**Hand-over after the visit: small flying toy**

The customer is a toy supplier that sells to one large retail chain. The chain wants a small radio-controlled quadcopter that looks like a twin-finned fighter jet, for children who have never flown one. They expect 200,000 a year. The chain reopens the price every year and expects a few per cent off each time. I would like to quote 8.50 dollars ex works for the flying toy with its cell. Controller and charger are separate goods.

What they need:
- Ready to fly, it fits a tray of 280 x 200 x 65 mm.
- It weighs at most 50 g.
- It hovers for 0.1 h (6 minutes) on one 3.7 V cell, at no more than 10 W.
- The cell is charged outside the toy, on the USB lead they already sell. That lead takes a two-pole BT2.0 plug with 2.0 mm pitch.
- On a full cell it lifts 1.5 times its own weight, so that beginners can save it.
- It obeys their existing 2.4 GHz controller at 40 m.
- When it flies into a wall, the body touches before a blade does.
- It survives a 1 m fall onto a hard floor or a furniture edge.
- If a finger stops a propeller, power goes off within half a second.
- The battery compartment opens only with a tool, and its fastener must not come loose as a small part.
- Nose and tail can be told apart in a dim room.
- A parent can replace a propeller without tools and can see which one goes where.
- It is used indoors and on dry, calm days.

On our side: we are a toy moulder with our own board line. The tool shop builds straight-pull moulds only, without slides. The final line works by hand and cannot solder.

The designer's answer:

**1. The limits in grams, watts and joules**

I aim at 42 g, under the 50 g limit. Each rotor then carries 10.5 g, or 0.10 N. In hover 10 W at 3.7 V is 2.7 A, so 0.1 h uses 0.27 Ah.

A 1 m fall brings 0.042 x 9.81 x 1 = 0.41 J. If the body stops the craft within 5 mm, the mean force is 82 N. A motor pod of about 3.6 g brings 0.035 J of its own to its arm.

**2. Four rotors inside a jet's outline**

The rotors stand in a plus: nose and tail 50.5 mm from the centre, wings 46 mm. Neighbours are 68 mm apart.

An X with the same spacing puts two rotors beside the nose. Even with the outline scaled up to the full tray, their centres lie only about 18 mm from the wing's leading edge, and a rotor hole has a radius of 23.5 mm. The holes would break out. In the plus, the thinnest foam between a hole and the outline is about 7 mm, at the nose rotor.

**3. A solid body lighter than a shell**

A moulded PP shell is the alternative. The outline less its holes covers about 13,700 mm², so two 0.8 mm skins weigh about 20 g before edges and fins. That takes the craft past 50 g.

Solid bead foam of about 148 cm³ at 30 g/L weighs 4.4 g and cushions the blow. Density matters: at 45 g/L the same body would weigh 6.7 g and bring the craft to 44 g, where hover takes 2.6 x (44/42)^1.5 = 2.8 A, or 10.3 W. At 150 g/L it would weigh 22 g. The lighter foam yields sooner, which the fall tests must cover.

**4. Cheap thrust**

Each 42 mm propeller sits directly on a 7 x 16.5 mm coreless brushed motor.
- Brushless motors need six power switches each, 24 in all, where brushed ones need four. The price rules them out.
- A gear stage adds gears, a shaft and bearings at every rotor.

Hover needs 0.103 N x 5.57 m/s = 0.57 W of air power per rotor. The 10 W limit gives each motor 2.5 W, so blade and motor together must reach 23%. I estimate 0.5 mN·m in hover against a rated 0.6, and 0.9 mN·m at 33,700 rpm, which is the motor's peak. The sleeve bearings in the can carry the propeller.

**5. Motors held without glue**

Each motor is pressed into a cup at the arm's end. The seat is 6.945 mm at mid-height, +0.04/-0.05, so even the largest seat grips a 7 mm can. It grips on short bands 2 mm high, because draft over the full height would use up the press.

A cap hooks over two lugs and keeps the motor in. It accepts cans from 16 to 16.7 mm long. Slots in the cup and windows in the cap let air at the can.

**6. Propellers a parent can change**

A bore of 0.95 ±0.03 mm grips the 1 mm shaft over 2 mm. I estimate about 30 N to push it on. Two hands are needed, since opposite rotors turn alike and neighbours turn against each other. One raised pip on blade and arm marks the clockwise pair, two mark the other.

**7. One frame from battery bay to motor cups**

Separate arms would add four pieces and put a joint between each pod and the centre. One PP frame carries the bay, the board and all four cups.

The arms are 5 x 4.8 mm with a wire channel open downward, which a straight-pull mould can form. They are cranked: they leave the root beside the board at z 17.2 to 22 mm, but must meet the cup no higher than its rim at 16.2 so that the cap can seat there.

The design knock is 20 N on an end arm and 15 N on a wing arm. On the end arm, 20 N x 20.7 mm / 13 mm³ gives about 32 MPa just beyond the haunch, close to PP's static yield. Without the haunch the lever would be 26.2 mm and the stress 40 MPa. Two pairs of beams under the board tie opposite roots together.

**8. A body clamped between frame and cover**

The foam rests on the frame's rim at z 22. The cover's lip stops at 29.7, and the recess floor is at 30.2, so four screws squeeze the foam by 0.5 mm. The 42 mm propellers pass the 47 mm holes, so the body lifts off for repair with them in place.

**9. Board and wires without a soldering iron on the line**

Each motor's two leads run up a duct beside the cup and along the arm, pinched between ribs, to a 2.5 A plug. The load is 1.4 A. The battery pigtail is soldered on in the board shop.

The four motors draw about 4 x 1.4 = 5.6 A at full speed, so the 0.3 A slide switch feeds only the regulator and the lights. Motor current goes straight to the board through the 9 A BT2.0 pair. The controller reads the total current; at full duty, 1 A too much for 0.1 s stops all motors, and this limit falls in step with the duty.

The 31 mm aerial, a quarter wave at 2.4 GHz, leaves the board and lies in a slot in the foam, clear of copper. Lights are green at the nose, red at the tail and blue at the wings.

**10. Cell and door**

A 350 mAh pouch cell covers the 0.27 Ah. It sits 4.1 mm behind the centre, which moves the balance 9 x 4.1 / 42 = 0.9 mm tailward against the long nose.

A lid with four screws costs handling at every unit and every charge. This door slides its toe over two tabs and needs one M2 screw, which is meant to stay in the door.

**Making**
- Body: bead foam, two-part steam mould; the bead charge sets the density of 30 g/L.
- Frame, cover, caps and propellers: PP, injection moulded. At 200,000 a year each earns a steel tool.
- Door: ABS, injection moulded.
- Flight board: four-layer FR4, populated and tested in the board shop.
- Barometer pad and cell pad: foam, die cut.
- Bought: motors, cell, connectors, lights, switch, screws, brass insert.

**Assembly**
1. Press the insert into the frame.
2. Pass each motor's plug through its cup, press the motor in and snap on the cap.
3. Lay the leads in the arms and bring the plugs up through the roots.
4. Feed the pigtail through the deck, set the board on its two pins, drive two screws and press in the motor plugs.
5. Join the battery connector outside the bay, stow it, lay in the cell, slide the door home and drive its screw.
6. Lower the body over the frame, lay on the cover and drive four screws.
7. Push on the propellers with each pod backed from below.

**Check against the brief**
- Tray: met, 250 x 180 x 55 mm.
- 50 g: met on paper. The body's 4.4 g and 37.5 g for all else make 42 g, to be weighed.
- 0.1 h and 10 W: capacity covers it (0.27 of 0.35 Ah). The hover current, estimated at 2.6 A, or 9.6 W, is to be tested. The foam and lamp leads asked for below may add 1 g at most: at 43 g the current becomes 2.6 x (43/42)^1.5 = 2.7 A, or 10.0 W. Anything beyond that must be saved on other pieces.
- Charge lead: met, BT2.0 plug on the cell.
- Lift of 1.5: to be tested; I estimate 1.8.
- 40 m range: to be tested. The customer must first give us the radio protocol of their controller, which our board has to speak.
- Wall: met for a flat wall. The body stands at least 9 mm beyond the blades in plan. At the outer wing rims the plain foam would lie about 2 mm below the blades, where an object leaning over the rim could reach them. So a foam ring at least 3 mm thick stands round each wing hole, up to z 30, which is 2 mm above the highest blade edge. Weak spot: a thumb or a corner that dips into a hole from above still meets the blades, and there only the motor cut-off helps, after the first blow. This hazard stays open: the blow on a finger is to be measured, and if it can injure, the holes need guards, whose weight and drag are to be worked out.
- 1 m fall: missed for a furniture edge under a single pod, where 0.41 J would bend the arm. Falls on a floor are to be tested: the motor cups hang only 2.5 mm above it, so they can strike before the foam feet have stopped the craft, and the end arms have almost no margin. Thicker arms would cost weight and block air. Longer foam feet and a foam rim reaching below each cup must take the blow, with the wing rims open toward the belly for the sliding door and the finger at the switch. The tray leaves 65 - 55 = 10 mm for them; their depth is to be worked out against weight and air, then tested on an edge as well.
- Stopped propeller: 0.1 s by design, to be tested. At a fifth of full duty a blocked motor draws at most 0.2 x 4.3 = 0.9 A, which a fixed limit of 1 A would never see, so the limit falls with the duty, to 0.2 A there. The winding can smooth the pulses, and the mean current from the cell is then only 0.2 x 0.9 = 0.18 A, which even this limit would miss. So the controller reads the current while all four pulses are on, when a blocked motor shows about 0.9 A or more. The limit doesn't count for the first 0.3 s of a start, so a propeller blocked from the start loses power after 0.3 + 0.1 = 0.4 s. That it trips at idle, and neither in a free start nor in normal flight, is to be tested.
- Battery compartment: it opens only with a screwdriver. The screw's 2 mm thread sits behind a 1.7 mm hole in the door, which holds it by just 0.15 mm a side. Whether pulling or further turning brings it out is to be tested; if so, the hole must shrink toward the screw's 1.5 mm waist.
- Nose and tail: missed from the side. The light colours differ, but the lights shine into the rotor holes and the foam rims hide them from there. The green and red lamps must move out of the holes, on leads soldered in the board shop, to where they show from the side, from above and from below. Their places and the leads' way through the foam are to be worked out, then tested in a dim room. Neither this change nor the longer feet and the rims below the cups are in the model that follows, and its release waits for both.
- Propeller change: marking met; the hand force is to be tested. On an end arm without backing, 30 N x 16.7 mm / 13 mm³ gives 39 MPa and would bend it, so the instructions must tell the parent to back the pod from below too, and to hold it down while pulling the old propeller off.
- Dry use: met; the motors are open and unsealed.
- Straight-pull moulds and no soldering on the line: met. The frame's openings face up or down, its door tabs are formed through windows in the deck, and the line joins wires only by plugs.
- 8.50 dollars: not costed, and neither is the yearly cut of a few per cent; both must be worked out before I quote. Brushed direct drive, the one-piece frame, tools without slides and the single door screw serve it.

design.py (build123d, millimetres) builds the pieces and their assembly, and ends with product, the parts list, where each made piece names the folder of its shop programs. Its other words: bodies: what moves as one, the first standing still; joins: how the copies of a body hold; joints: a tree, each at 0 in the pose drawn; after: joints that move first; holds_by: the pair that keeps a setting, or hand, or load; lifted: off the floor for this move; stops: copies that meet at the end of a range; cables: drawn only; order: each copy with the way it comes from, and how far; show: about six seconds of the product at work; comes_out: pulls right out; yearly: how many are made in a year; spec: the ratings, loads, sizes and flows of such a product; drives: what moves each axis; balances: it walks, flies, swims or balances; tolerances: datums, sizes and fits that matter, by piece. Part 1 of 2:

FILE: design.py
"""Foam jet quadcopter: a bead-foam fighter outline with four direct-drive rotors in a plus layout.

The nose points to -y and the left wing to +x. The foam body is clamped between the cross frame and the cover.
"""
import functools
import math
from bisect import bisect

from build123d import *


# ---- Rotors
WING_ROTOR, END_ROTOR = 46, 50.5
ROTORS = {  # distance from the centre, heading of the arm, way of turning (1 is anticlockwise from above), blade angle
    "nose": (END_ROTOR, -90, -1, 89),
    "left": (WING_ROTOR, 0, 1, 0),
    "tail": (END_ROTOR, 90, -1, 84),
    "right": (WING_ROTOR, 180, 1, 6),
}
DUCT_R, DUCT_WAIST = 23.5, 20
RING_R, RING_Z = 27, (21, 30)  # foam round each wing's rotor hole, from inside the wing to above the blades
HAND_PIPS, PIP_D, PIP_PITCH, PIP_H = {-1: 1, 1: 2}, 0.8, 1.5, 0.4  # by way of turning: a propeller belongs on the arm with as many pips as its blade

# ---- Foam body
FOAM_DRAFT, EDGE_R, PLANFORM_Z = 2, 1.2, (7, 35)
PLANFORM = [(3, -102.5, 0), (29.5, -76.5, 2), (31, -50, 12), (90, -8, 4), (90, 23, 4), (79.5, 34, 4), (37.5, 48, 4),
            (58, 65.5, 3), (57.5, 91, 3), (12, 82.5, 6)]  # x, y, corner radius
SPAN_STATIONS = (0, 12, 20, 28, 36, 48, 70, 96)
TOP_SKIN = {  # y: height at each span station
    -108: (29, 27, 24.5, 22.5, 21.5, 20.5, 18.5, 16),
    -94: (30.5, 28, 25.5, 23, 22, 21, 19, 16.5),
    -76: (32.5, 30.3, 27.3, 24, 22.5, 21.5, 19.5, 17),
    -54: (32, 30.5, 28, 25.5, 24.3, 23, 20.5, 17.5),
    -28: (31.4, 31, 29.2, 27.3, 26.3, 25, 22, 18),
    0: (31.4, 31, 29.4, 27.8, 26.8, 25.5, 23, 19),
    26: (31.4, 31, 29.2, 27.2, 26.2, 25, 22.7, 19.3),
    52: (28.3, 28, 26.8, 25.4, 24.7, 24.2, 22.7, 19.5),
    76: (26, 25.8, 25.2, 24.4, 23.9, 23.3, 22, 20),
    96: (24.5, 24.3, 23.8, 23.2, 22.7, 22.2, 21.2, 19.5),
}
UNDER_SKIN = {
    -108: (25, 23.5, 21, 19, 18, 17, 15, 12.5),
    -94: (23.5, 24, 22, 19.7, 18.5, 17.5, 15.5, 13),
    -76: (18.5, 19.3, 20, 20.2, 18.8, 17.8, 15.8, 13),
    -54: (10.5, 11, 12, 14.5, 19, 18.5, 16, 13),
    -28: (8.5, 8.5, 9, 13, 19.3, 19, 17, 13.5),
    0: (8.5, 8.5, 9, 14, 19.3, 18.5, 16.3, 14),
    26: (14.5, 14.5, 14.5, 15.5, 19, 18.3, 16.5, 14.5),
    52: (17, 17, 17.2, 17.7, 18.7, 18.7, 17.3, 15),
    76: (17.5, 17.5, 17.8, 18, 18, 18, 16.8, 15),
    96: (18, 18, 18, 17.8, 17.5, 17.2, 16.2, 14.8),
}
NOSE_Z = 28
NOSE = [(-151.5, 0), (-149.7, 3.2), (-143.5, 5.4), (-132, 7.3), (-118, 8.5), (-100, 9), (-86, 8.5), (-68, 6.6)]  # y, radius
CANOPY_Y, CANOPY_Z, CANOPY_HALF, CANOPY_R = -106, 31.6, 31.5, 7.3
FIN_X, FIN_ROOT_T, FIN_TIP_T, FIN_EDGE_R = 29, 7.4, 5.6, 2.1
FIN = [(31, 29, 0), (47, 54.5, 9), (60, 55.3, 4), (64.5, 29, 0)]  # y, z, corner radius
FIN_LINES, FIN_LINE_DEPTH = (48, 56.5), 0.4
PLINTH_Y, PLINTH_W, PLINTH_Z = (28.5, 66), 9, (22.5, 30.5)
NOZZLE_X, NOZZLE_Z, NOZZLE_END = 10.4, 22.3, 98.5
BARREL_R, BARREL_Y, PETAL_R = 8.5, (66, 85), (7.3, 6)
FLUTES, FLUTE_R = (-54, -18, 18, 54), 0.6
NOSE_FOOT = ([(-120.5, 32.5, 0), (-107.5, 0, 6), (-96, 0, 5), (-92.8, 32.5, 0)], 0, 5, 6.4, 2)  # profile, x, thickness at the sole and the root, edge radius
MAIN_FOOT = ([(24.5, 21, 0), (26, 0, 3), (36, 0, 3), (42, 21, 0)], 36.7, 6, 7.5, 2)
CHIN_FOOT = ([(-41, 21, 0), (-38, 2, 5), (-26, 2, 5), (-24.5, 21, 0)], 30.7, 5.5, 7, 2.2)
LINE_W, LINE_DEPTH = 0.9, 0.5
PANEL_LINES = [
    [(27, -48.5), (86, -6), (86, 21), (77, 30.5), (37, 43)],
    [(28, -43), (28, -38.5), (39.5, -27.9), (48, -30), (28, -43)],
    [(72.5, -12), (78, -8), (78, 1.5), (74, 1.5)],
    [(74, 5), (82, 5), (82, 12), (75, 19.5), (37, 33), (37, 39.5), (49, 36.5), (49, 28.7)],
    [(75, 22), (75, 28.5)],
    [(78.5, 25.5), (78.5, 20), (83.5, 14.5), (83.5, 20), (78.5, 25.5)],
    [(72.5, 25.8), (51.5, 32), (51.5, 35.8), (72.5, 29.3), (72.5, 25.8)],
    [(35.5, 53), (54.5, 68), (54, 87), (22, 81)],
    [(35.5, 61), (47, 70), (48, 81), (35.5, 79), (35.5, 61)],
    [(13.5, -73), (13.5, -76.5), (13, -81), (12.5, -87), (15.5, -86.5), (19.5, -81.5), (16.5, -79), (13, -81)],
    [(13.5, -76.5), (17.5, -76), (22, -74), (24, -62)],
]
RADOME_LINE = [(-9, -136.5), (-5, -139), (-2.5, -136.5), (0, -139.5), (2.5, -136.5), (5, -139), (9, -136.5)]
STEAM_VENTS = [(25, 75), (41, 74), (20, 27), (30, 25.5), (43.5, 34), (74, 11), (75.5, -4), (33, -26), (41.5, -30.8), (19, -29), (34, -36), (26, -57), (25, -73.5)]
VENT_PIP_R, VENT_RING = 0.4, 1.25
RECESS_Z, CEILING_Z, FOAM_PLAY = 30.2, 24.6, 0.2  # the cover's lip squeezes the recess floor by 0.5
LAMP_WAY, AERIAL_WAY, SCOOP, SCOOP_Z = 4.6, 3, (16, 26), 11.5  # the scoop lets a fingertip at the switch

# ---- Cross frame
DRAFT, RIB_DRAFT, WALL = 1, 0.6, 1
TUB, TUB_R, TUB_PARTING, TUB_TOP = (25.8, 47), 1.9, 17.4, 22
BAY, BAY_RIM, DECK = (23.5, 44.3), 4.2, (14.4, 15.3)
WING_ROOT, WING_BEVEL, END_ROOT, END_BEVEL = (49, 16.4), 4.8, (10, 56.6), 1.8  # blocks that stand a little out of the rotor holes' walls
WING_ROOM, ROOM_BEVEL, END_ROOM = (42.8, 13.2), 3.7, (5.6, 51.6)  # inside the roots
BEAM_T, BEAM_TOP, BEAM_X, BEAM_Y = (1.5, 2), 19, 4.4, 7.2  # two pairs of beams under the board tie opposite arms together
DECK_VENTS = [((6, 6), (0, 0)), ((4.5, 6), (8.3, 0)), ((4.5, 6), (-8.3, 0)), ((4.5, 6), (0, 12.5))]  # size and place
ARM_W, ARM_H, ARM_SHOULDER = 5, 4.8, (0.7, 0.6)  # the shoulders leave a ridge along the top
CHANNEL_W, ARM_ROOF, CLIP_GAP, CLIPS = 1.5, 1.3, 1.1, (8.3, 19)  # ribs at these distances from the rotor's axis pinch the leads in their channel
ARM_LOW, ARM_HIGH, CRANK = 11.4, 17.2, (10, 16)  # underside at the pod and at the root; where it climbs, from the rotor's axis
HAUNCH, ARM_PIP = (5.5, 2.6), 18
LEAD_DUCT, LEAD_DUCT_BOTTOM = 7.1, 3
CUP_R, CUP_Z, CUP_PARTING = 4.5, (2.5, 16.2), 12.5
SEAT_BAND, SEAT_PAD_W, CUP_PRESS, SEAT_LIMITS = 2, 1.4, 0.09, (-0.05, 0.04)
SLOT_W, SLOT_TOP, LEDGE_R, LEDGE_T = 1.9, 10.5, 2.8, 1
LUG_W, LUG_R, LUG_Z = 2, 5.25, (12.4, 14.4)
POSTS = [(sx * 10.8, sy * 21.2) for sx in (1, -1) for sy in (1, -1)]
POST_D, POST_TOP, PILOT_D = 3.6, 28.6, 1.1
BOARD_POSTS, BOARD_POST_D = [(8.4, -BEAM_Y), (-8.4, BEAM_Y)], 3.4
BOARD_PINS, BOARD_PIN_D, PIN_SHOULDER_D = [(8.2, 16.3), (-BEAM_X, -10.5)], 1.2, 2.6  # they locate the board, one way round only
PLUG_GATE, GATE_FLARE = (2.2, 4.4), 0.5  # the way up for each motor's plug
RIB_T, CELL_RIBS_Y, CELL_RIBS_X, CELL_LEAD_IN = 1, (-7, 12), 3, (0.8, 2)
CELL_ROOM, CELL_STOP = (20.9, 33), (2.2, 11.3)  # the front stops' length and lower end
SADDLE_X, SADDLE_LEG, SADDLE_Z = 2.5, 1.4, 9.5  # two saddles stow the battery's connector
PIGTAIL_WINDOW, PIGTAIL_GRIP = (4.6, 6.3), 0.95  # the socket goes through the window, and each wire into a slot that grips it

# ---- Cover
COVER, COVER_R, COVER_TOP, COVER_T, COVER_LIP = (27.6, 48.8), 3, 32, 0.9, 29.7
BOSS_D, BOSS_BOTTOM, SCREW_SEAT, COUNTERBORE_D, CLEARANCE_D = 5.3, 27.7, 29.6, 3.1, 1.6
SCREW_D, SCREW_L, SCREW_HEAD = 1.4, 4, (2.7, 1.16)

# ---- Drive: 716 coreless motor, 16.5 over can and brush cap, with a 1 mm shaft
MOTOR_D, MOTOR_L, MOTOR_Z, SHAFT_D, SHAFT_PROUD = 7, 16.5, 5.8, 1, 5
MOTOR_TOP = MOTOR_Z + MOTOR_L
CAP_CEILING = MOTOR_TOP + 0.2  # the cap seats on the cup's rim, over any can from 16 to 16.7
CAP_R, CAP_T, CAP_HOLE, WINDOW_W, WINDOW_Z = 4.4, 0.8, 3, 1.8, 20
LOOP_W, LOOP_IN, LOOP_Z, LOOP_BAR = 4.4, 4.65, (11.2, 19.5), 1
PROP_Z, HUB_R, HUB_Z, PROP_PITCH = 25.6, 2.1, (24, 28.5), 30
PROP_PRESS, PROP_GRIP, PROP_BORE_BAND = 0.05, 2, (-0.03, 0.03)  # off a ground core pin; a thumb pushes it on
HUB_VENT, BLADE_PIP = 0.6, 4.2
BLADE = [(1.2, 2.4), (2.6, 3), (4.2, 4.3), (6, 5.4), (9, 6.5), (12, 6.8), (15, 6.4), (17.5, 5.4), (19.3, 4.1), (20.4, 2.7), (21, 1.2)]  # radius, width in plan
BLADE_ROOT_ANGLE = 35
BLADE_T, BLADE_LAND = (1.15, 0.9), 0.55  # thick enough to fill

# ---- Electrics
BOARD, BOARD_Z, BOARD_T, BOARD_TAB, TAB_BEVEL = (22.4, 36), 19.2, 0.8, (18.7, 12.6), 1.5
BOARD_TOP = BOARD_Z + BOARD_T
LED_Z, LED_TIP, LED_L, LED_PITCH, LED_INSET = 23.5, 23.2, 5.2, 2.54, 1.5  # 3 mm lamp; its tip from the rotor's axis
SOCKET, SOCKET_MOUTH, SOCKET_PITCH, SOCKET_PINS = (4.5, 4.2, 1.4), 2.52, 1.2, 1.875  # Molex Pico-EZmate 78171-0002, top entry
SOCKET_PLACES = {"nose": (12.6, 4.8), "left": (8, 4.8), "tail": (12.6, -4.8), "right": (8, 4.8)}  # along and beside each arm
PLUG, PLUG_Z, PLUG_KEY, PLUG_PRESS = (3.9, 3.2, 1.3), 0.3, (1, 4), 0.03  # Molex Pico-EZmate 78172-0002
POLES = {"plus": -1, "minus": 1}  # the side of its socket on which each of a motor's leads ends
MOTOR_WIRE, BATTERY_WIRE = 0.6, 1.1  # 30 and 24 AWG
CONNECTOR, CONNECTOR_AT, CONNECTOR_PITCH, CONNECTOR_NOSE = (6, 3.4, 5.6), (0.8, -20.3, 9.3), 2, (3, 2.4, 4.4)  # each half of a BT2.0 pair, which lies on its edge
PIGTAIL_PADS = {"plus": (-6.8, -15.4), "minus": (-9.3, -15.4)}
SWITCH_X, SWITCH, SWITCH_TRAVEL, SWITCH_LEVER = 16.4, (4.3, 8.6, 4.7), 2, (2, 6)  # SS12D07VG6
SWITCH_PINS, SWITCH_LEGS = (-2, 0, 2), (-4.1, 4.1)
BOARD_HOLES = {"screw": CLEARANCE_D, "pin": BOARD_PIN_D + 0.2, "lamp": 0.8, "battery": 0.9, "aerial": 0.6, "switch": 0.8, "switch leg": 1.5}
BARO_AT, BARO, BARO_PAD = (-14.5, 3.6), (2.5, 2, 0.95), (5, 3)
AERIAL_AT, AERIAL_HEADING, AERIAL_D, AERIAL_Z, AERIAL_RUN = (-10, 14.2), 135, 0.5, 21.3, 29.5
CELL, CELL_Y = (20.5, 32, 7), 4.1  # 702030 pouch, over its protection circuit
CELL_Z, CELL_PAD, CELL_PAD_R = DECK[0] - CELL[2], (10, 16, 1.5), 1

# ---- Battery door
DOOR_SEAT, DOOR_T, DOOR_PLAY, DOOR_TRAVEL = 6.4, 1.2, 0.2, 25
DOOR_Z = DOOR_SEAT - DOOR_T
DOOR_RIBS_X, DOOR_RIB = (-9, 0, 9), (1.2, 38)
TAB, TAB_Y, DOOR_SLANT, DOOR_TOE = (1.3, 5), 15.8, 25, 0.8  # the door's bevelled toe slides in at this slant over two tabs in the bay's rim
DOOR_SCREW_X, INSERT_Z, INSERT_BOSS_D, INSERT = -15.4, 9.6, 6, (3, 3)  # brass insert M2 x 3
DOOR_SCREW, DOOR_SCREW_HEAD, DOOR_SCREW_WAIST, DOOR_SCREW_PITCH = (2, 7), (4, 1.6), (1.5, 4), 0.4
KEEPER_D, KEEPER_BORE, KEEPER_HOLE = 4.6, 2.4, 1.7  # the screw's thread is wound through the hole once, and then stays behind it

ON_BASE = (Align.CENTER, Align.CENTER, Align.MIN)
HANGING = (Align.CENTER, Align.CENTER, Align.MAX)


def slope(degrees):
    return math.tan(math.radians(degrees))


def eased(knots, values, t):
    """The value at t on a smooth curve through the table that never overshoots it."""
    rates = [(b - a) / (v - u) for a, b, u, v in zip(values, values[1:], knots, knots[1:])]
    slopes = [rates[0], *(2 * p * q / (p + q) if p * q > 0 else 0 for p, q in zip(rates, rates[1:])), rates[-1]]
    k = min(max(bisect(knots, t) - 1, 0), len(knots) - 2)
    h = knots[k + 1] - knots[k]
    s = (t - knots[k]) / h
    return (1 - s) ** 2 * ((1 + 2 * s) * values[k] + s * h * slopes[k]) + s * s * ((3 - 2 * s) * values[k + 1] + (s - 1) * h * slopes[k + 1])


def height(skin, x, y):
    span = [-s for s in SPAN_STATIONS[:0:-1]] + list(SPAN_STATIONS)
    return eased(list(skin), [eased(span, row[:0:-1] + row, x) for row in skin.values()], y)


def rounded_outline(corners):
    """A face through (u, v, corner radius)."""
    with BuildSketch(mode=Mode.PRIVATE) as outline:
        Polygon(*[c[:2] for c in corners], align=None)
        for u, v, r in corners:
            if r:
                fillet(outline.vertices().sort_by_distance((u, v, 0))[0], r)
    face = outline.sketch_local.face()
    return face if face.normal_at().Z > 0 else -face


def ribbon(points, width):
    """A line of some width through the points, with round ends."""
    with BuildSketch(mode=Mode.PRIVATE) as line:
        for a, b in zip(points, points[1:]):
            SlotCenterPoint(((a[0] + b[0]) / 2, (a[1] + b[1]) / 2), b, width)
    return line.sketch_local


def drafted(size, z0, z1, radius=0, at=(0, 0), grow=0, draft=DRAFT, bevel=0):
    """A block that is size (+ 2 x grow) at z0 and narrows toward z1, with rounded or bevelled corners."""
    with BuildPart(mode=Mode.PRIVATE) as block:
        with BuildSketch(Plane((*at, z0), x_dir=(1, 0, 0), z_dir=(0, 0, z1 - z0))) as plan:
            Rectangle(size[0] + 2 * grow, size[1] + 2 * grow)
            if radius:
                fillet(plan.vertices(), radius)
            if bevel:
                chamfer(plan.vertices(), bevel + grow * (2 - math.sqrt(2)))
        extrude(amount=abs(z1 - z0), taper=draft)
    return block.part


def peg(d, z0, z1, at=(0, 0), draft=DRAFT):
    """A round post or core pin that is d across at z0 and narrows toward z1."""
    return Solid.make_cone(d / 2, d / 2 - abs(z1 - z0) * slope(draft), abs(z1 - z0), Plane((*at, z0), z_dir=(0, 0, z1 - z0)))


def turned(profile):
    """A solid of revolution about z from (radius, z) corners."""
    with BuildPart(mode=Mode.PRIVATE) as part:
        with BuildSketch(Plane.XZ):
            Polygon(*profile, align=None)
        revolve(axis=Axis.Z)
    return part.part


def both_sides(shape):
    return [shape, shape.mirror(Plane.YZ)]


def along_arm(name):
    """The centre of the craft, with +x along that rotor's arm."""
    return Rot(0, 0, ROTORS[name][1])


def at_rotor(name):
    """The rotor's axis on the floor, with +x outward along its arm."""
    return along_arm(name) * Pos(ROTORS[name][0], 0, 0)


def is_wing(name):
    return name in ("left", "right")


def board_edge(name):
    return BOARD[0] / 2 if is_wing(name) else BOARD[1] / 2


def root_face(name):
    return WING_ROOT[0] / 2 if is_wing(name) else END_ROOT[1] / 2


def room_end(name):
    return WING_ROOM[0] / 2 if is_wing(name) else END_ROOM[1] / 2


def aerial_place():
    """The aerial's foot, with +x along its run."""
    return Pos(*AERIAL_AT) * Rot(0, 0, AERIAL_HEADING)


def spot(place, x, y, z=0):
    return tuple(round(v, 3) for v in (place * Pos(x, y, z)).position)


# ---------------------------------------------------------------- foam body

@functools.cache
def wing_blank():
    """The room between the upper and the lower skin, before the planform is cut from it."""
    xs = range(-SPAN_STATIONS[-1], SPAN_STATIONS[-1] + 1, 8)
    sections = []
    for y in range(min(TOP_SKIN), max(TOP_SKIN) + 1, 17):
        top, under = (Edge.make_spline([(x, y, height(skin, x, y)) for x in xs], parameters=list(xs)) for skin in (TOP_SKIN, UNDER_SKIN))
        sections.append(Wire([top, Edge.make_line(top @ 1, under @ 1), under, Edge.make_line(under @ 0, top @ 0)]))
    return Solid.make_loft(sections)


def wing():
    """Wings, tailplanes, intakes and centre body as one slab with rounded upper edges."""
    with BuildPart() as slab:
        with BuildSketch(Plane.XY.offset(PLANFORM_Z[0])):
            add(rounded_outline(PLANFORM + [(-x, y, r) for x, y, r in reversed(PLANFORM)]))
        extrude(amount=PLANFORM_Z[1] - PLANFORM_Z[0], taper=FOAM_DRAFT)
        add(wing_blank(), mode=Mode.INTERSECT)
        top = slab.faces().sort_by(SortBy.AREA)[-2:].sort_by(Axis.Z)[-1]
        fillet([e for e in top.edges() if abs((e @ 0.5).X) > 15], EDGE_R)
    return slab.part


def nose(less=0.0):
    axis = Plane((0, 0, NOSE_Z), x_dir=(0, 1, 0), z_dir=(1, 0, 0))
    with BuildPart() as cone:
        with BuildSketch(axis):
            with BuildLine():
                side = Spline(*[(y + less * (r == 0), -max(r - less, 0)) for y, r in NOSE], tangents=((0, -1), (1, 0.15)), tangent_scalars=(1, 1))
                Polyline(side @ 1, (NOSE[-1][0], 0), side @ 0)
            make_face()
        revolve(axis=Axis((0, 0, NOSE_Z), (0, 1, 0)))
    return cone.part


def canopy():
    with BuildPart() as blister:
        with BuildSketch(Plane((0, CANOPY_Y, CANOPY_Z), x_dir=(0, 1, 0), z_dir=(1, 0, 0))):
            Ellipse(CANOPY_HALF, CANOPY_R)
            Rectangle(2 * CANOPY_HALF - 2, 2 * CANOPY_R, align=(Align.CENTER, Align.MAX), mode=Mode.INTERSECT)
        revolve(axis=Axis((0, 0, CANOPY_Z), (0, 1, 0)))
    return blister.part


def keel(profile, x, low_t, high_t, edge_r):
    """A fin or foot: a side profile whose thickness runs from low_t at the bottom to high_t at the top, with rounded edges."""
    z0, z1 = min(p[1] for p in profile) - 1, max(p[1] for p in profile) + 1
    with BuildPart() as plate:
        with BuildSketch(Plane.YZ.offset(x)):
            add(rounded_outline(profile))
        extrude(amount=high_t + low_t, both=True)
        with BuildSketch(Plane.XZ):
            Polygon((x - low_t / 2, z0), (x + low_t / 2, z0), (x + high_t / 2, z1), (x - high_t / 2, z1), align=None)
        extrude(amount=200, both=True, mode=Mode.INTERSECT)
        fillet([e for e in plate.edges() if abs(e.center().X - x) > 1 and abs(e.center().Z - profile[0][1]) > 0.1], edge_r)
    return plate.part


def fin():
    blade = keel(FIN, FIN_X, FIN_ROOT_T, FIN_TIP_T, FIN_EDGE_R)
    low, high = FIN[0][1], FIN[2][1] + 1
    with BuildPart() as part:
        add(blade)
        with BuildSketch(*[Plane((FIN_X, y, 0), x_dir=(1, 0, 0), z_dir=(0, -1, 0)) for y in FIN_LINES]):  # rudder lines on both faces
            Polygon((FIN_ROOT_T / 2 - FIN_LINE_DEPTH, low), (FIN_ROOT_T, low), (FIN_ROOT_T, high), (FIN_TIP_T / 2 - FIN_LINE_DEPTH, high), align=None)
            mirror(about=Plane.YZ)
        extrude(amount=LINE_W / 2, both=True, mode=Mode.SUBTRACT)
        add(drafted((PLINTH_W, PLINTH_Y[1] - PLINTH_Y[0]), *PLINTH_Z, 2, (FIN_X, sum(PLINTH_Y) / 2), draft=FOAM_DRAFT))
    return part.part


def nozzle():
    axis = Axis((NOZZLE_X, 0, NOZZLE_Z), (0, 1, 0))
    with BuildPart() as part:
        with BuildSketch(Plane(axis.position, x_dir=(0, 1, 0), z_dir=(1, 0, 0))):
            add(rounded_outline([(BARREL_Y[0], 0, 0), (BARREL_Y[0], -BARREL_R, 0), (BARREL_Y[1], -BARREL_R, 0.7), (BARREL_Y[1] + 0.5, -PETAL_R[0], 0),
                                 (NOZZLE_END, -PETAL_R[1], 1), (NOZZLE_END, 0, 0)]))
        revolve(axis=axis)
        start, end = axis.position + (0, BARREL_Y[1] + 1.5, PETAL_R[0]), axis.position + (0, NOZZLE_END + 1, PETAL_R[1])
        flute = Solid.make_cylinder(FLUTE_R, (end - start).length, Plane(start, z_dir=end - start))
        add([flute.rotate(axis, a + side) for a in FLUTES for side in (0, 180)], mode=Mode.SUBTRACT)
    return part.part


def duct():
    """A rotor hole: narrowest at its waist, where the mould parts."""
    r, flare = DUCT_R, DUCT_WAIST * slope(DRAFT)
    return turned([(0, 0), (r + flare, 0), (r, DUCT_WAIST), (r + flare, 2 * DUCT_WAIST), (0, 2 * DUCT_WAIST)])


def frame_pocket():
    """The rooms in the belly for frame, board, lights, aerial and the finger at the switch; the foam bears on the tub's rim and on the four roots."""
    low, through = DOOR_SEAT, 4
    grow = FOAM_PLAY + (TUB_PARTING - low) * slope(DRAFT) + 0.1
    seats = [drafted(TUB, low, TUB_TOP, TUB_R, grow=grow),
             drafted((WING_ROOT[0] + through, WING_ROOT[1]), low, TUB_TOP, grow=grow),
             drafted((END_ROOT[0], END_ROOT[1] + through), low, TUB_TOP, grow=grow)]
    rooms = [drafted(BAY, TUB_TOP - 1, CEILING_Z, 1),
             drafted((2 * BOARD_TAB[0], WING_ROOM[1]), TUB_TOP - 1, CEILING_Z, 1),
             drafted((WING_ROOT[0] + through, LAMP_WAY), TUB_TOP - 1, LED_Z + LAMP_WAY / 2),
             drafted((LAMP_WAY, END_ROOT[1] + through), TUB_TOP - 1, LED_Z + LAMP_WAY / 2),
             *[peg(POST_D + 2 * FOAM_PLAY, TUB_TOP - 1, BOSS_BOTTOM, at) for at in POSTS],
             aerial_place() * drafted((AERIAL_RUN + 1, AERIAL_WAY), low, AERIAL_Z + 1, 1, at=((AERIAL_RUN + 1) / 2, 0), grow=0.3),
             drafted(SCOOP, low, SCOOP_Z, 3, at=(TUB[0] / 2 + SCOOP[0] / 2 - 1, 0), grow=1, draft=10)]
    return seats[0].fuse(*seats[1:], *rooms)


def cover_recess():
    return drafted(COVER, COVER_TOP + 1, RECESS_Z, COVER_R + 0.3, grow=0.3, draft=FOAM_DRAFT).fuse(
        *[peg(BOSS_D + 0.3, RECESS_Z + 0.5, BOSS_BOTTOM - 0.3, at) for at in POSTS])


def panel_grooves():
    """Panel lines of the left side: all that lies over each line, down to an even depth under the upper skin."""
    pattern, floor = [ribbon(points, LINE_W) for points in PANEL_LINES], wing_blank().moved(Pos(0, 0, -LINE_DEPTH))
    with BuildPart() as lines:
        with BuildSketch(Plane.XY.offset(DUCT_WAIST - 3)):
            add(pattern)
        extrude(amount=DUCT_WAIST)
        add(floor, mode=Mode.SUBTRACT)
    return [s for s in lines.solids() if max(v.Z for v in s.vertices()) > COVER_TOP]


def radome_groove():
    line, floor = ribbon(RADOME_LINE, LINE_W), nose(LINE_DEPTH)
    with BuildPart() as groove:
        with BuildSketch(Plane.XY.offset(NOSE_Z + 1.5)):
            add(line)
        extrude(amount=10)
        add(floor, mode=Mode.SUBTRACT)
    return groove.part


def vent_marks():
    """The seven pips that each steam vent of the mould leaves on the left side."""
    ring = [(0, 0), *[(VENT_RING * math.cos(k * math.pi / 3), VENT_RING * math.sin(k * math.pi / 3)) for k in range(6)]]
    pips = [(x + u, y + v) for x, y in STEAM_VENTS for u, v in ring]
    return [Solid.make_cylinder(VENT_PIP_R, 1, Plane((*at, height(TOP_SKIN, *at) - 0.7))) for at in pips]


@functools.cache
def make_body():
    slab, spine, blister, radome, hole = wing(), nose(), canopy(), radome_groove(), duct()
    lines = [s for groove in panel_grooves() for s in both_sides(groove)]
    pips = [s for pip in vent_marks() for s in both_sides(pip)]
    nose_foot, fins, nozzles = keel(*NOSE_FOOT), both_sides(fin()), both_sides(nozzle())
    feet = [*both_sides(keel(*MAIN_FOOT)), *both_sides(keel(*CHIN_FOOT))]
    pocket, recess = frame_pocket(), cover_recess()
    rings = [at_rotor(name) * peg(2 * RING_R, *RING_Z, draft=FOAM_DRAFT) for name in ROTORS if is_wing(name)]
    with BuildPart() as fuselage:
        add(spine)
        add(radome, mode=Mode.SUBTRACT)
        add(blister)
    with BuildPart() as body:
        add(slab)
        add([fuselage.part, *fins, *nozzles, *feet, nose_foot, *rings])
        add([at_rotor(name) * hole for name in ROTORS], mode=Mode.SUBTRACT)
        add([pocket, recess], mode=Mode.SUBTRACT)
        add(lines, mode=Mode.SUBTRACT)
        add(pips)
    return body.part


# ---------------------------------------------------------------- cross frame

def arm_line(inner, rise):
    """The cranked line of an arm in side view, that far above its underside, from its root to the rotor's axis."""
    shift = rise / 3
    return [(-inner, ARM_HIGH + rise), (shift - CRANK[1], ARM_HIGH + rise), (shift - CRANK[0], ARM_LOW + rise), (0, ARM_LOW + rise)]


def arm(name):
    """One arm, with +x outward and the origin under its rotor: a cranked bar with a ridge along its top, and the duct beside the cup."""
    inner, lean, top = ROTORS[name][0] - root_face(name) + WALL / 2, slope(RIB_DRAFT), ARM_HIGH + ARM_H
    under, over, step = arm_line(inner, 0), arm_line(inner, ARM_H), arm_line(inner + 1, ARM_H - ARM_SHOULDER[1])
    pips = [peg(PIP_D, top - PIP_H, top + PIP_H, (-ARM_PIP - k * PIP_PITCH, 0)) for k in range(HAND_PIPS[ROTORS[name][2]])]
    ridge = drafted((4 * inner, ARM_W - 2 * ARM_SHOULDER[0]), CUP_PARTING, top + 2, draft=RIB_DRAFT)
    with BuildPart(mode=Mode.PRIVATE) as shoulders:
        with BuildSketch(Plane.XZ):
            add(rounded_outline([(*step[0], 0), (*step[1], 3.4), (*step[2], 2.6), (1, step[3][1], 0), (1, top + 1, 0), (step[0][0], top + 1, 0)]))
        extrude(amount=ARM_W, both=True)
        add(ridge, mode=Mode.SUBTRACT)
    with BuildPart(mode=Mode.PRIVATE) as bar:
        with BuildSketch(Plane.XZ):
            add(rounded_outline([(*under[0], 0), (*under[1], 6), (*under[2], 1), (-LEAD_DUCT - 0.15, ARM_LOW, 0), (-LEAD_DUCT, LEAD_DUCT_BOTTOM, 1),
                                 (0, LEAD_DUCT_BOTTOM, 0), (*over[3], 0), (*over[2], 2), (*over[1], 4), (*over[0], 0)]))
        extrude(amount=ARM_W, both=True)
        with BuildSketch(Plane.YZ):
            side = [(ARM_W / 2 - CUP_PARTING * lean, 0), (ARM_W / 2, CUP_PARTING), (ARM_W / 2 - CUP_PARTING * lean, 2 * CUP_PARTING)]
            Polygon(*side, *[(-y, z) for y, z in reversed(side)], align=None)
        extrude(amount=inner + 1, both=True, mode=Mode.INTERSECT)
        add(shoulders.part, mode=Mode.SUBTRACT)
        add(pips)
    return bar.part


def haunch(name):
    """The wedge that deepens an arm where it leaves its root."""
    root, (run, drop) = root_face(name) - ROTORS[name][0], HAUNCH
    taper = drafted((4 * run, ARM_W - 2 * (ARM_HIGH - CUP_PARTING) * slope(RIB_DRAFT) - 0.02), ARM_HIGH, ARM_HIGH - drop - 1, at=(root, 0), draft=RIB_DRAFT)
    with BuildPart(mode=Mode.PRIVATE) as wedge:
        with BuildSketch(Plane.XZ):
            Polygon((root - WALL / 2, ARM_HIGH - drop), (root + run, ARM_HIGH), (root - WALL / 2, ARM_HIGH), align=None)
        extrude(amount=ARM_W, both=True)
        add(taper, mode=Mode.INTERSECT)
    return wedge.part


def lead_way(name):
    """The channel under an arm, from inside the tub to the cup, open downward, with two pairs of ribs that pinch the leads."""
    inner, top = ROTORS[name][0] - room_end(name) + 0.4, ARM_HIGH + ARM_H
    over = arm_line(inner, ARM_H - ARM_ROOF)
    clips = [peg(2, z + 1, z - ARM_H - 3, (-x, s * (CLIP_GAP / 2 + 0.97))) for x, z in zip(CLIPS, (over[3][1], over[0][1])) for s in (1, -1)]
    with BuildPart(mode=Mode.PRIVATE) as way:
        with BuildSketch(Plane.XZ):
            add(rounded_outline([(-inner, 0, 0), (-1, 0, 0), (-1, SLOT_TOP, 0), (0.05 - CUP_R, SLOT_TOP, 0), (-0.03 - CUP_R, over[3][1], 0),
                                 (*over[2], 2), (*over[1], 3), (*over[0], 0)]))
        extrude(amount=ARM_W, both=True)
        with BuildSketch(Plane.YZ):
            Trapezoid(CHANNEL_W + 2 * (top - 2) * slope(RIB_DRAFT), top + 1, 90 - RIB_DRAFT, align=(Align.CENTER, Align.MIN))
        extrude(amount=inner + 1, both=True, mode=Mode.INTERSECT)
        add(clips, mode=Mode.SUBTRACT)
    return way.part


def cup():
    (bottom, top), lean = CUP_Z, slope(RIB_DRAFT)
    barrel = turned([(0, bottom), (CUP_R - (CUP_PARTING - bottom) * lean, bottom), (CUP_R, CUP_PARTING), (CUP_R - (top - CUP_PARTING) * lean, top), (0, top)])
    with BuildPart(mode=Mode.PRIVATE) as holder:
        add(barrel)
        with BuildSketch(Plane.YZ):  # lugs for the cap's loops, with their lead-in
            side = [(LUG_R, LUG_Z[0]), (LUG_R, LUG_Z[0] + 0.6), (CUP_R - 0.3, LUG_Z[1])]
            Polygon(*side, *[(-y, z) for y, z in reversed(side)], align=None)
        extrude(amount=LUG_W / 2, both=True)
    return holder.part


def cup_bore():
    """The motor's seat grips at two heights, each so short that its draft stays within the press: on a band above the ledge and on a pad over each slot.
    The plug goes through the hole in the ledge."""
    grip, free, top, lean = (MOTOR_D - CUP_PRESS) / 2, MOTOR_D / 2 + 0.02, CUP_Z[1], SEAT_BAND * slope(DRAFT)
    band, pad_foot = MOTOR_Z + SEAT_BAND, SLOT_TOP - 0.2
    mouth = free + (top - 0.4 - band) * slope(DRAFT)
    seat = turned([(0, MOTOR_Z - LEDGE_T), (LEDGE_R - 0.05, MOTOR_Z - LEDGE_T), (LEDGE_R, MOTOR_Z), (grip, MOTOR_Z), (grip + lean, band), (free, band + 0.3),
                   (mouth, top - 0.4), (mouth + 0.2, top), (mouth + 0.2, top + 1), (0, top + 1)])
    ring = turned([(grip, pad_foot), (grip + lean, pad_foot + SEAT_BAND), (CUP_R, top - 1), (CUP_R, pad_foot)])
    pad = ring & drafted((CUP_R, SEAT_PAD_W), pad_foot, top, at=(CUP_R - 1, 0), draft=2 * DRAFT)
    return seat.cut(*[pad.rotate(Axis.Z, a) for a in range(0, 360, 90)])


def cup_openings():
    """The hollow under the ledge, and the three cooling slots."""
    slot = drafted((CUP_R, SLOT_W), CUP_Z[0] - 1, SLOT_TOP, at=(CUP_R - 0.5, 0), grow=0.1, draft=RIB_DRAFT)
    return [peg(MOTOR_D, CUP_Z[0] - 1, MOTOR_Z - LEDGE_T), *[slot.rotate(Axis.Z, a) for a in (-90, 0, 90)]]


def board_bay():
    """The cross-shaped room above the deck."""
    rooms = (((TUB[0] - 2 * WALL, TUB[1] - 2 * WALL), 0.8, 0), (WING_ROOM, 0, ROOM_BEVEL), (END_ROOM, 0.4, 0))
    return [drafted(size, TUB_TOP + 1, DECK[1], r, grow=0.05, draft=RIB_DRAFT, bevel=bevel) for size, r, bevel in rooms]


def toe_plane(below=0.0):
    """The bevel of the door's toe, or a plane that far under it."""
    return Plane((BAY[0] / 2 - DOOR_PLAY - DOOR_TOE, 0, DOOR_Z - below), z_dir=(-slope(DOOR_SLANT), 0, 1))


def door_tab(y):
    block = drafted((2 * TAB[0], TAB[1]), DOOR_SEAT, BAY_RIM, at=(BAY[0] / 2, y)) & drafted((2 * TAB[0], 2 * TAB[1]), DOOR_SEAT, BAY_RIM, at=(BAY[0] / 2 + 0.3 - TAB[0], y))
    return block.split(toe_plane(0.05), Keep.BOTTOM)


def deck_windows():
    """Ways down through the deck: for the steel that forms the door's tabs, the switch's case, the pigtail and the cell's heat."""
    top, (x, y) = DECK[1] + 1, PIGTAIL_PADS["plus"]
    over_tabs = [drafted((TAB[0] + 0.7, TAB[1] + 0.2), top, BAY_RIM, at=((BAY[0] - TAB[0] - 0.7) / 2, s * TAB_Y), grow=0.12, draft=RIB_DRAFT) for s in (1, -1)]
    return [*[way.split(toe_plane(0.05), Keep.TOP) for way in over_tabs], *[drafted(size, top, DECK[0], 2, at) for size, at in DECK_VENTS],
            drafted(SWITCH[:2], top, DECK[0], at=(SWITCH_X, 0), grow=0.45, draft=8),
            drafted(PIGTAIL_WINDOW, top, DECK[0], 0.5, (x + 0.6 - PIGTAIL_WINDOW[0] / 2, y + 1 + PIGTAIL_WINDOW[1] / 2)),
            *[drafted((PIGTAIL_GRIP, 3), top, DECK[0], at=(u, v + 1.5 - BATTERY_WIRE / 2 - 0.05), grow=0.03) for u, v in PIGTAIL_PADS.values()]]


def plug_gate(name):
    """A funnel up through the root's floor."""
    with BuildPart(mode=Mode.PRIVATE) as gate:
        for z, flare in ((DECK[0], GATE_FLARE), (DECK[1], 0)):
            with BuildSketch(Plane((room_end(name) - PLUG_GATE[0], 0, z))):
                Rectangle(PLUG_GATE[0] - 0.05 + flare, PLUG_GATE[1] + 2 * flare, align=(Align.MIN, Align.CENTER))
        loft(ruled=True)
    return along_arm(name) * gate.part


def beams():
    """The wings' pair, and the pair from nose to tail, which rises to the tub's rim beyond the board."""
    end = (TUB[1] - WALL) / 2
    with BuildPart(mode=Mode.PRIVATE) as spine:
        with BuildSketch(Plane.YZ):
            side = [(end, DECK[1]), (end, TUB_TOP), (end - WALL, TUB_TOP), (BOARD[1] / 2 + 0.2, BEAM_TOP)]
            Polygon(*side, *[(-y, z) for y, z in reversed(side)], align=None)
        extrude(amount=BEAM_T[0], both=True)
        add(drafted((BEAM_T[0], TUB[1] + 1), DECK[1], TUB_TOP + 1, draft=RIB_DRAFT), mode=Mode.INTERSECT)
    return [beam for s in (1, -1) for beam in (Pos(s * BEAM_X, 0) * spine.part, drafted((TUB[0] - WALL, BEAM_T[1]), DECK[1], BEAM_TOP, at=(0, s * BEAM_Y), draft=RIB_DRAFT))]


def board_pin():
    r, shoulder, tip = BOARD_PIN_D / 2, PIN_SHOULDER_D / 2, BOARD_TOP + 0.7
    return turned([(0, DECK[1]), (shoulder + 0.07, DECK[1]), (shoulder, BOARD_Z), (r, BOARD_Z), (r - 0.01, BOARD_TOP), (r / 2, tip), (0, tip)])


def web(profile):
    """A rib that hangs from the deck, from its side profile in x and z."""
    with BuildPart(mode=Mode.PRIVATE) as rib:
        with BuildSketch(Plane.XZ):
            Polygon(*profile, align=None)
        extrude(amount=RIB_T, both=True)
        add(drafted((2 * BAY[1], RIB_T), DECK[0], BAY_RIM, draft=RIB_DRAFT), mode=Mode.INTERSECT)
    return rib.part


def bay_ribs():
    """Ribs and stops with lead-ins round the cell, on whose ends the door bears, and the connector's saddles."""
    def guide(face, back, bottom):
        return web([(face, DECK[0]), (face + 0.05, bottom + CELL_LEAD_IN[1]), (face + CELL_LEAD_IN[0], bottom), (back, bottom), (back + 0.05, DECK[0])])
    side, rear = guide(CELL_ROOM[0] / 2, BAY[0] / 2 + 0.3, DOOR_SEAT), guide(CELL_Y + CELL_ROOM[1] / 2, BAY[1] / 2 + 0.3, DOOR_SEAT)
    front = guide(CELL_ROOM[1] / 2 - CELL_Y, CELL_ROOM[1] / 2 - CELL_Y + CELL_STOP[0], CELL_STOP[1])
    x, y, z = CONNECTOR_AT
    cheek, roof, wall = -y - CONNECTOR[1] / 2 - 0.1, z + CONNECTOR[2] / 2 + 0.1, BAY[1] / 2 + 0.3
    saddle = web([(wall, DECK[0]), (wall, roof), (cheek, roof), (cheek - 0.03, SADDLE_Z + 0.8), (cheek - 0.5, SADDLE_Z), (cheek - SADDLE_LEG + 0.05, SADDLE_Z), (cheek - SADDLE_LEG, DECK[0])])
    return [*[Pos(0, v) * Rot(0, 0, a) * side for v in CELL_RIBS_Y for a in (0, 180)],
            *[rib for s in (1, -1) for rib in (Pos(s * CELL_RIBS_X, 0) * Rot(0, 0, 90) * rear, Pos(s * BEAM_X, 0) * Rot(0, 0, -90) * front, Pos(x + s * SADDLE_X, 0) * Rot(0, 0, -90) * saddle)]]


def insert_hole():
    r, floor = INSERT[0] / 2, INSERT_Z + INSERT[1] + 1
    return Pos(DOOR_SCREW_X, 0) * turned([(0, INSERT_Z), (r + 0.2, INSERT_Z), (r, INSERT_Z + 0.3), (r, floor), (r - 0.3, floor), (r - 0.33, DECK[1]), (0, DECK[1])])


def pilot_holes():
    def pilot(top, bottom):
        lean = (top - bottom) / 2 * slope(RIB_DRAFT)
        return turned([(0, bottom), (PILOT_D / 2 - lean, bottom), (PILOT_D / 2 + lean, top - 0.3), (PILOT_D / 2 + 0.2, top), (PILOT_D / 2 + 0.2, top + 1), (0, top + 1)])
    return [*[Pos(*at) * pilot(POST_TOP, SCREW_SEAT - SCREW_L - 0.8) for at in POSTS], *[Pos(*at) * pilot(BOARD_Z, DECK[1]) for at in BOARD_POSTS]]


@functools.cache
def make_frame():
    outlines = ((TUB, TUB_R, 0, BAY_RIM), (WING_ROOT, 0, WING_BEVEL, DECK[0]), (END_ROOT, 0, END_BEVEL, DECK[0]))
    shells = [drafted(size, TUB_PARTING, z, r, draft=RIB_DRAFT, bevel=bevel) for size, r, bevel, low in outlines for z in (low, TUB_TOP)]
    arms, haunches, ways = ([at_rotor(name) * part(name) for name in ROTORS] for part in (arm, haunch, lead_way))
    holder, bore, openings = cup(), cup_bore(), cup_openings()
    cell_bay = drafted(BAY, BAY_RIM - 1, DECK[0], 0.6, draft=RIB_DRAFT)
    door_mouth = drafted((4, BAY[1]), BAY_RIM - 1, DOOR_SEAT, at=(-TUB[0] / 2, 0), draft=RIB_DRAFT)
    posts = [*[peg(POST_D, DECK[1], POST_TOP, at) for at in POSTS], *[peg(BOARD_POST_D, DECK[1], BOARD_Z, at) for at in BOARD_POSTS]]
    pins, tabs = [Pos(*at) * board_pin() for at in BOARD_PINS], [door_tab(s * TAB_Y) for s in (1, -1)]
    crossing = AERIAL_AT[1] + ((WALL - TUB[0]) / 2 - AERIAL_AT[0]) * slope(AERIAL_HEADING)
    aerial_notch = drafted((3 * WALL, 2.4), TUB_TOP + 1, AERIAL_Z - AERIAL_D / 2, at=(-TUB[0] / 2, crossing))
    upper_bay, windows, pilots, gates = board_bay(), deck_windows(), pilot_holes(), [plug_gate(name) for name in ROTORS]
    grillage, ribs, insert_seat = beams(), bay_ribs(), insert_hole()
    with BuildPart() as frame:
        add(shells)
        add([*arms, *haunches, peg(INSERT_BOSS_D, DECK[0], INSERT_Z, (DOOR_SCREW_X, 0))])
        add([at_rotor(name) * holder for name in ROTORS])
        add([*upper_bay, cell_bay, door_mouth], mode=Mode.SUBTRACT)
        add([*posts, *pins, *grillage, *ribs, *tabs])
        add([*windows, *gates, aerial_notch, insert_seat], mode=Mode.SUBTRACT)
        add([at_rotor(name) * cut for name in ROTORS for cut in (bore, *openings)], mode=Mode.SUBTRACT)
        add([*ways, *pilots], mode=Mode.SUBTRACT)
    return frame.part


def screw_seats():
    lean = slope(DRAFT) * (COVER_TOP + 1 - SCREW_SEAT)
    seat = turned([(0, POST_TOP), (CLEARANCE_D / 2, POST_TOP), (CLEARANCE_D / 2, SCREW_SEAT), (COUNTERBORE_D / 2 - lean, SCREW_SEAT), (COUNTERBORE_D / 2, COVER_TOP + 1), (0, COVER_TOP + 1)])
    return [Pos(*at) * seat for at in POSTS]


@functools.cache
def make_cover():
    under = COVER_TOP - COVER_T
    plate, hollow = drafted(COVER, COVER_LIP, COVER_TOP, COVER_R), drafted(COVER, COVER_LIP, under, COVER_R - 1, grow=-1)
    hollow = fillet(hollow.faces().sort_by(Axis.Z)[-1].edges(), 0.4)
    bosses = [peg(BOSS_D, under, BOSS_BOTTOM, at) for at in POSTS]
    sockets = [peg(POST_D - 0.2, BOSS_BOTTOM, POST_TOP, at, draft=4) for at in POSTS]  # they find the posts' tops
    seats = screw_seats()
    with BuildPart() as cover:
        add(plate)
        fillet(cover.faces().sort_by(Axis.Z)[-1].edges(), 0.4)
        add(hollow, mode=Mode.SUBTRACT)
        add(bosses)
        add([*sockets, *seats], mode=Mode.SUBTRACT)
    return cover.part


# ---------------------------------------------------------------- drives

def cap_windows():
    """Four cooling windows in the cap's shoulder, open upward."""
    window = drafted((3, WINDOW_W), CAP_CEILING + CAP_T + 1, WINDOW_Z, at=(MOTOR_D / 2 + 1.2, 0), grow=0.05)
    return [window.rotate(Axis.Z, a) for a in range(45, 360, 90)]


def cap_bore():
    r, bottom = MOTOR_D / 2 + 0.03, CUP_Z[1]
    return turned([(0, bottom), (r + 0.2, bottom), (r + 0.08, bottom + 0.4), (r, CAP_CEILING), (0, CAP_CEILING)])


@functools.cache
def make_cap():
    top, outer = CAP_CEILING + CAP_T, LOOP_IN + CAP_T
    barrel, bore, windows = peg(2 * CAP_R, CUP_Z[1], top, draft=RIB_DRAFT), cap_bore(), cap_windows()
    strap, eye = drafted((LOOP_W, 4 * outer), LOOP_Z[0], top, draft=RIB_DRAFT), drafted((LUG_W + 0.4, 4 * outer), top, LOOP_Z[0] + LOOP_BAR, draft=RIB_DRAFT)
    with BuildPart() as loop:
        with BuildSketch(Plane.YZ):
            Polygon((LOOP_IN + 0.25, LOOP_Z[0]), (outer, LOOP_Z[0]), (outer, LOOP_Z[0] + LOOP_BAR), (outer - 0.08, LOOP_Z[1] - 1.5), (MOTOR_D / 2, LOOP_Z[1] + 0.3),
                    (MOTOR_D / 2, CUP_Z[1]), (LOOP_IN - 0.05, CUP_Z[1]), (LOOP_IN, LOOP_Z[0] + 0.4), align=None)
        extrude(amount=LOOP_W, both=True)
        add(strap, mode=Mode.INTERSECT)
        add(eye, mode=Mode.SUBTRACT)
    with BuildPart() as cap:
        add(barrel)
        fillet(cap.edges().filter_by(GeomType.CIRCLE).sort_by(Axis.Z)[-1], 0.9)
        add([loop.part, loop.part.rotate(Axis.Z, 180)])
        add([bore, *windows], mode=Mode.SUBTRACT)
        with Locations((0, 0, CAP_CEILING)):
            Cylinder(CAP_HOLE / 2, CAP_T, align=ON_BASE, mode=Mode.SUBTRACT)
    return cap.part


def blade_rise(r):
    """How steeply the chord climbs toward the leading edge at that radius."""
    return min(PROP_PITCH / (2 * math.pi * r), slope(BLADE_ROOT_ANGLE))


def blade_section(r, width, hand):
    """A flat-bottomed aerofoil with a land at each edge; the higher edge leads."""
    thick = BLADE_T[0] + (BLADE_T[1] - BLADE_T[0]) * r / BLADE[-1][0]
    camber = (thick - BLADE_LAND) * min(width / 2, 1)

    def point(share, above):
        return Vector(r, hand * share * width, PROP_Z + share * width * blade_rise(r) + above)
    lead, trail = ([point(share, s * BLADE_LAND / 2) for s in (-1, 1)] for share in (0.5, -0.5))
    back = Edge.make_spline([lead[1], point(0.12, BLADE_LAND / 2 + camber), trail[1]], parameters=[0, 0.45, 1])
    return Wire([Edge.make_line(*lead), back, Edge.make_line(trail[1], trail[0]), Edge.make_line(trail[0], lead[0])])


def hub_bore(beyond=0.0):
    """A free guide leads the shaft into the grip; its end stops on the step under the vent, which keeps the hub clear of the cap."""
    r, free, step, (bottom, top) = (SHAFT_D - PROP_PRESS) / 2, SHAFT_D / 2 + 0.05, MOTOR_TOP + SHAFT_PROUD, HUB_Z
    return turned([(0, bottom), (free + 0.25, bottom), (free, bottom + 0.4), (free, step - PROP_GRIP - 0.2), (r, step - PROP_GRIP), (r, step),
                   (HUB_VENT / 2, step), (HUB_VENT / 2, top + beyond), (0, top + beyond)])

def propeller(hand):
    blade = Solid.make_loft([blade_section(r, width, hand) for r, width in BLADE])
    bottom, top = HUB_Z
    bore = hub_bore()
    pips = [peg(PIP_D, PROP_Z + PIP_H, PROP_Z + BLADE_T[1] + PIP_H, (s * (BLADE_PIP + k * PIP_PITCH), 0)) for k in range(HAND_PIPS[hand]) for s in (1, -1)]
    with BuildPart() as prop:
        with BuildSketch(Plane.XZ):
            add(rounded_outline([(0, bottom, 0), (HUB_R - 0.15, bottom, 0), (HUB_R, bottom + 1, 0), (HUB_R, top - 1.4, 0), (HUB_R - 0.25, top, 0.7), (0, top, 0)]))
        revolve(axis=Axis.Z)
        add([blade, blade.rotate(Axis.Z, 180)])
        add(pips)
        add(bore, mode=Mode.SUBTRACT)
    return prop.part


def make_propeller_a():
    """Turns clockwise: nose and tail."""
    return propeller(-1)


def make_propeller_b():
    """Turns anticlockwise: both wings."""
    return propeller(1)


def make_motor_can():
    """Steel can with its sleeve bearings, the magnet in the middle and the brush cap below."""
    r, hole, low, top = MOTOR_D / 2, SHAFT_D / 2 + 0.02, MOTOR_Z, MOTOR_TOP
    return turned([(0, low), (r - 0.2, low), (r, low + 0.2), (r, top - 0.3), (r - 0.3, top), (1.2, top), (1.2, top + 0.5), (hole, top + 0.5), (hole, low + 4.5), (2.3, low + 4.5),
                   (2.3, top - 1.2), (r - 0.4, top - 1.2), (r - 0.4, low + 2.5), (0, low + 2.5)])


def make_motor_rotor():
    """Shaft, commutator disc and self-supporting winding."""
    r, low, top = SHAFT_D / 2, MOTOR_Z + 2.55, MOTOR_TOP + SHAFT_PROUD
    return turned([(0, low), (2.95, low), (2.95, MOTOR_TOP - 1.6), (2.45, MOTOR_TOP - 1.6), (2.45, low + 1.9), (r, low + 1.9), (r, top - 0.15), (r - 0.15, top), (0, top)])


# ---------------------------------------------------------------- battery door

def door_outline():
    """The plate with its ear for the screw."""
    right, left, length = -TUB[0] / 2 + 0.15, BAY[0] / 2 - DOOR_PLAY, BAY[1] - 2 * DOOR_PLAY - 0.1
    with BuildSketch(mode=Mode.PRIVATE) as outline:
        with Locations(((right + left) / 2, 0)):
            RectangleRounded(left - right, length, 0.8)
        SlotCenterPoint((right, 0), (DOOR_SCREW_X, 0), INSERT_BOSS_D)
    return outline.sketch_local


def keeper_bore():
    """The room in the door's boss into which the screw's thread draws back, and the hole that keeps it there."""
    r, hole = KEEPER_BORE / 2, KEEPER_HOLE / 2
    return Pos(DOOR_SCREW_X, 0) * turned([(0, DOOR_Z), (hole, DOOR_Z), (hole, DOOR_SEAT), (r, DOOR_SEAT), (r + 0.05, INSERT_Z), (0, INSERT_Z)])


@functools.cache
def make_door():
    outline, bore, keeper = door_outline(), keeper_bore(), peg(KEEPER_D, DOOR_SEAT, INSERT_Z, (DOOR_SCREW_X, 0))
    ribs = [drafted(DOOR_RIB, DOOR_Z, BAY_RIM, 0.3, (x, 0)) for x in DOOR_RIBS_X]
    with BuildPart() as door:
        with BuildSketch(Plane.XY.offset(DOOR_Z)):
            add(outline)
        extrude(amount=DOOR_T)
        split(bisect_by=toe_plane())
        add(keeper)
        chamfer(door.edges().group_by(Axis.Z)[-1], 0.3)
        add(ribs)  # they stiffen it, and the thumb draws it out by them
        add(bore, mode=Mode.SUBTRACT)
    return door.part


def make_door_screw():
    """M2 pan-head screw with a waist under its head."""
    (d, length), (head_d, head_h), (waist_d, waist) = DOOR_SCREW, DOOR_SCREW_HEAD, DOOR_SCREW_WAIST
    blank = turned([(0, -length), (waist_d / 2, -length), (d / 2, 0.25 - length), (d / 2, -waist), (waist_d / 2, -waist), (waist_d / 2, 0), (head_d / 2, 0), (head_d / 2, 0.7), (1.2, head_h), (0, head_h)])
    with BuildPart() as screw:
        add(blank)
        with BuildSketch(Plane.XZ, Plane.YZ):  # cross recess
            Polygon((-1, head_h), (-0.3, 0.5), (0.3, 0.5), (1, head_h), align=None)
        extrude(amount=0.22, both=True, mode=Mode.SUBTRACT)
    return screw.part


def make_insert():
    with BuildPart() as insert:
        Cylinder(INSERT[0] / 2, INSERT[1], align=HANGING)
        Cylinder(DOOR_SCREW[0] / 2, INSERT[1], align=HANGING, mode=Mode.SUBTRACT)
    return insert.part


def make_cell_pad():
    with BuildPart() as pad:
        with BuildSketch():
            RectangleRounded(*CELL_PAD[:2], CELL_PAD_R)
        extrude(amount=CELL_PAD[2])
    return pad.part


def make_screw():
    head_r, head_h, r = SCREW_HEAD[0] / 2, SCREW_HEAD[1], SCREW_D / 2
    blank = turned([(0, -SCREW_L), (0.15, -SCREW_L), (r, 1.12 - SCREW_L), (r, 0), (head_r, 0), (head_r, 0.67), (0.95, head_h), (0, head_h)])
    with BuildPart() as screw:
        add(blank)
        with BuildSketch(Plane.XZ, Plane.YZ):  # cross recess
            Polygon((-0.8, head_h), (-0.2, 0.4), (0.2, 0.4), (0.8, head_h), align=None)
        extrude(amount=0.17, both=True, mode=Mode.SUBTRACT)
    return screw.part


# ---------------------------------------------------------------- electrics

def socket_at(name):
    """A motor's socket on the board, with +x the way its leads leave."""
    return along_arm(name) * Pos(*SOCKET_PLACES[name], BOARD_TOP)


def lamp_legs(name):
    """Where a light's cathode and anode enter the board."""
    return [spot(along_arm(name), board_edge(name) - LED_INSET, s * LED_PITCH / 2)[:2] for s in (-1, 1)]


def socket_pad(name, pole):
    return spot(socket_at(name), -SOCKET_PINS, POLES[pole] * SOCKET_PITCH / 2)[:2]


def board_outline():
    """With a tab in each wing root: left for the switch, right for the barometer."""
    (w, l), (reach, tab) = (v / 2 for v in BOARD), (BOARD_TAB[0], BOARD_TAB[1] / 2)
    quarter = [(reach, tab - TAB_BEVEL, 1), (reach - TAB_BEVEL, tab, 1), (w, tab, 0.6), (w, l, 1)]
    half = [(x, -y, r) for x, y, r in reversed(quarter)] + quarter
    return half + [(-x, -y, r) for x, y, r in half]


def make_board():
    outline = rounded_outline(board_outline())
    holes = {"screw": BOARD_POSTS, "pin": BOARD_PINS, "lamp": [p for name in ROTORS for p in lamp_legs(name)], "battery": PIGTAIL_PADS.values(), "aerial": [AERIAL_AT],
             "switch": [(SWITCH_X, y) for y in SWITCH_PINS], "switch leg": [(SWITCH_X, y) for y in SWITCH_LEGS]}
    with BuildPart() as board:
        with BuildSketch():
            add(outline)
            for kind, places in holes.items():
                with Locations(*places):
                    Circle(BOARD_HOLES[kind] / 2, mode=Mode.SUBTRACT)
        extrude(amount=BOARD_T)
    return board.part


def make_lamp(name):
    """A 3 mm light that looks along +x into its rotor hole, with its legs bent down into the board."""
    tip, leg, half = ROTORS[name][0] - LED_TIP, board_edge(name) - LED_INSET, 0.25
    back = tip - LED_L
    with BuildPart() as lamp:
        with BuildSketch(Plane.XY.offset(LED_Z)):
            add(rounded_outline([(back, 0, 0), (tip, 0, 0), (tip, 1.5, 1.45), (back + 1, 1.5, 0), (back + 1, 1.9, 0), (back, 1.9, 0)]))
        revolve(axis=Axis((0, 0, LED_Z), (1, 0, 0)))
        with BuildSketch(*[Plane.XZ.offset(s * LED_PITCH / 2) for s in (1, -1)]):
            add(rounded_outline([(leg - half, BOARD_Z - 1, 0), (leg + half, BOARD_Z - 1, 0), (leg + half, LED_Z - half, 0.5), (back, LED_Z - half, 0),
                                 (back, LED_Z + half, 0), (leg - half, LED_Z + half, 1)]))
        extrude(amount=half, both=True)
    return lamp.part


def make_motor_socket():
    """Open upward, and toward the leads."""
    with BuildPart() as socket:
        with Locations((SOCKET_MOUTH, 0)):
            Box(*SOCKET, align=(Align.MAX, Align.CENTER, Align.MIN))
        with Locations((SOCKET_MOUTH, 0, PLUG_Z)):
            Box(PLUG[0], PLUG[1] - PLUG_PRESS, PLUG[2], align=(Align.MAX, Align.CENTER, Align.MIN), mode=Mode.SUBTRACT)
        with Locations((SOCKET_MOUTH - PLUG_KEY[0] * 1.5, 0, PLUG_Z)):  # keyways
            Box(PLUG_KEY[0] + 0.05, SOCKET[1], PLUG[2], align=ON_BASE, mode=Mode.SUBTRACT)
    return socket.part


def make_motor_plug():
    with BuildPart() as plug:
        with Locations((SOCKET_MOUTH, 0, PLUG_Z)):
            Box(*PLUG, align=(Align.MAX, Align.CENTER, Align.MIN))
        with Locations((SOCKET_MOUTH - PLUG_KEY[0] * 1.5, 0, PLUG_Z)):  # keys
            Box(*PLUG_KEY, PLUG[2], align=ON_BASE)
    return plug.part


def connector_nose(less):
    """The keyed nose of the battery's plug, from the mating face along +x."""
    length, thick, wide = CONNECTOR_NOSE
    with BuildPart(mode=Mode.PRIVATE) as key:
        with BuildSketch(Plane.YZ) as section:
            Rectangle(thick - less, wide - less)
            chamfer(section.vertices().group_by(Axis.Y)[-1], 0.7)
        extrude(amount=length)
    return key.part
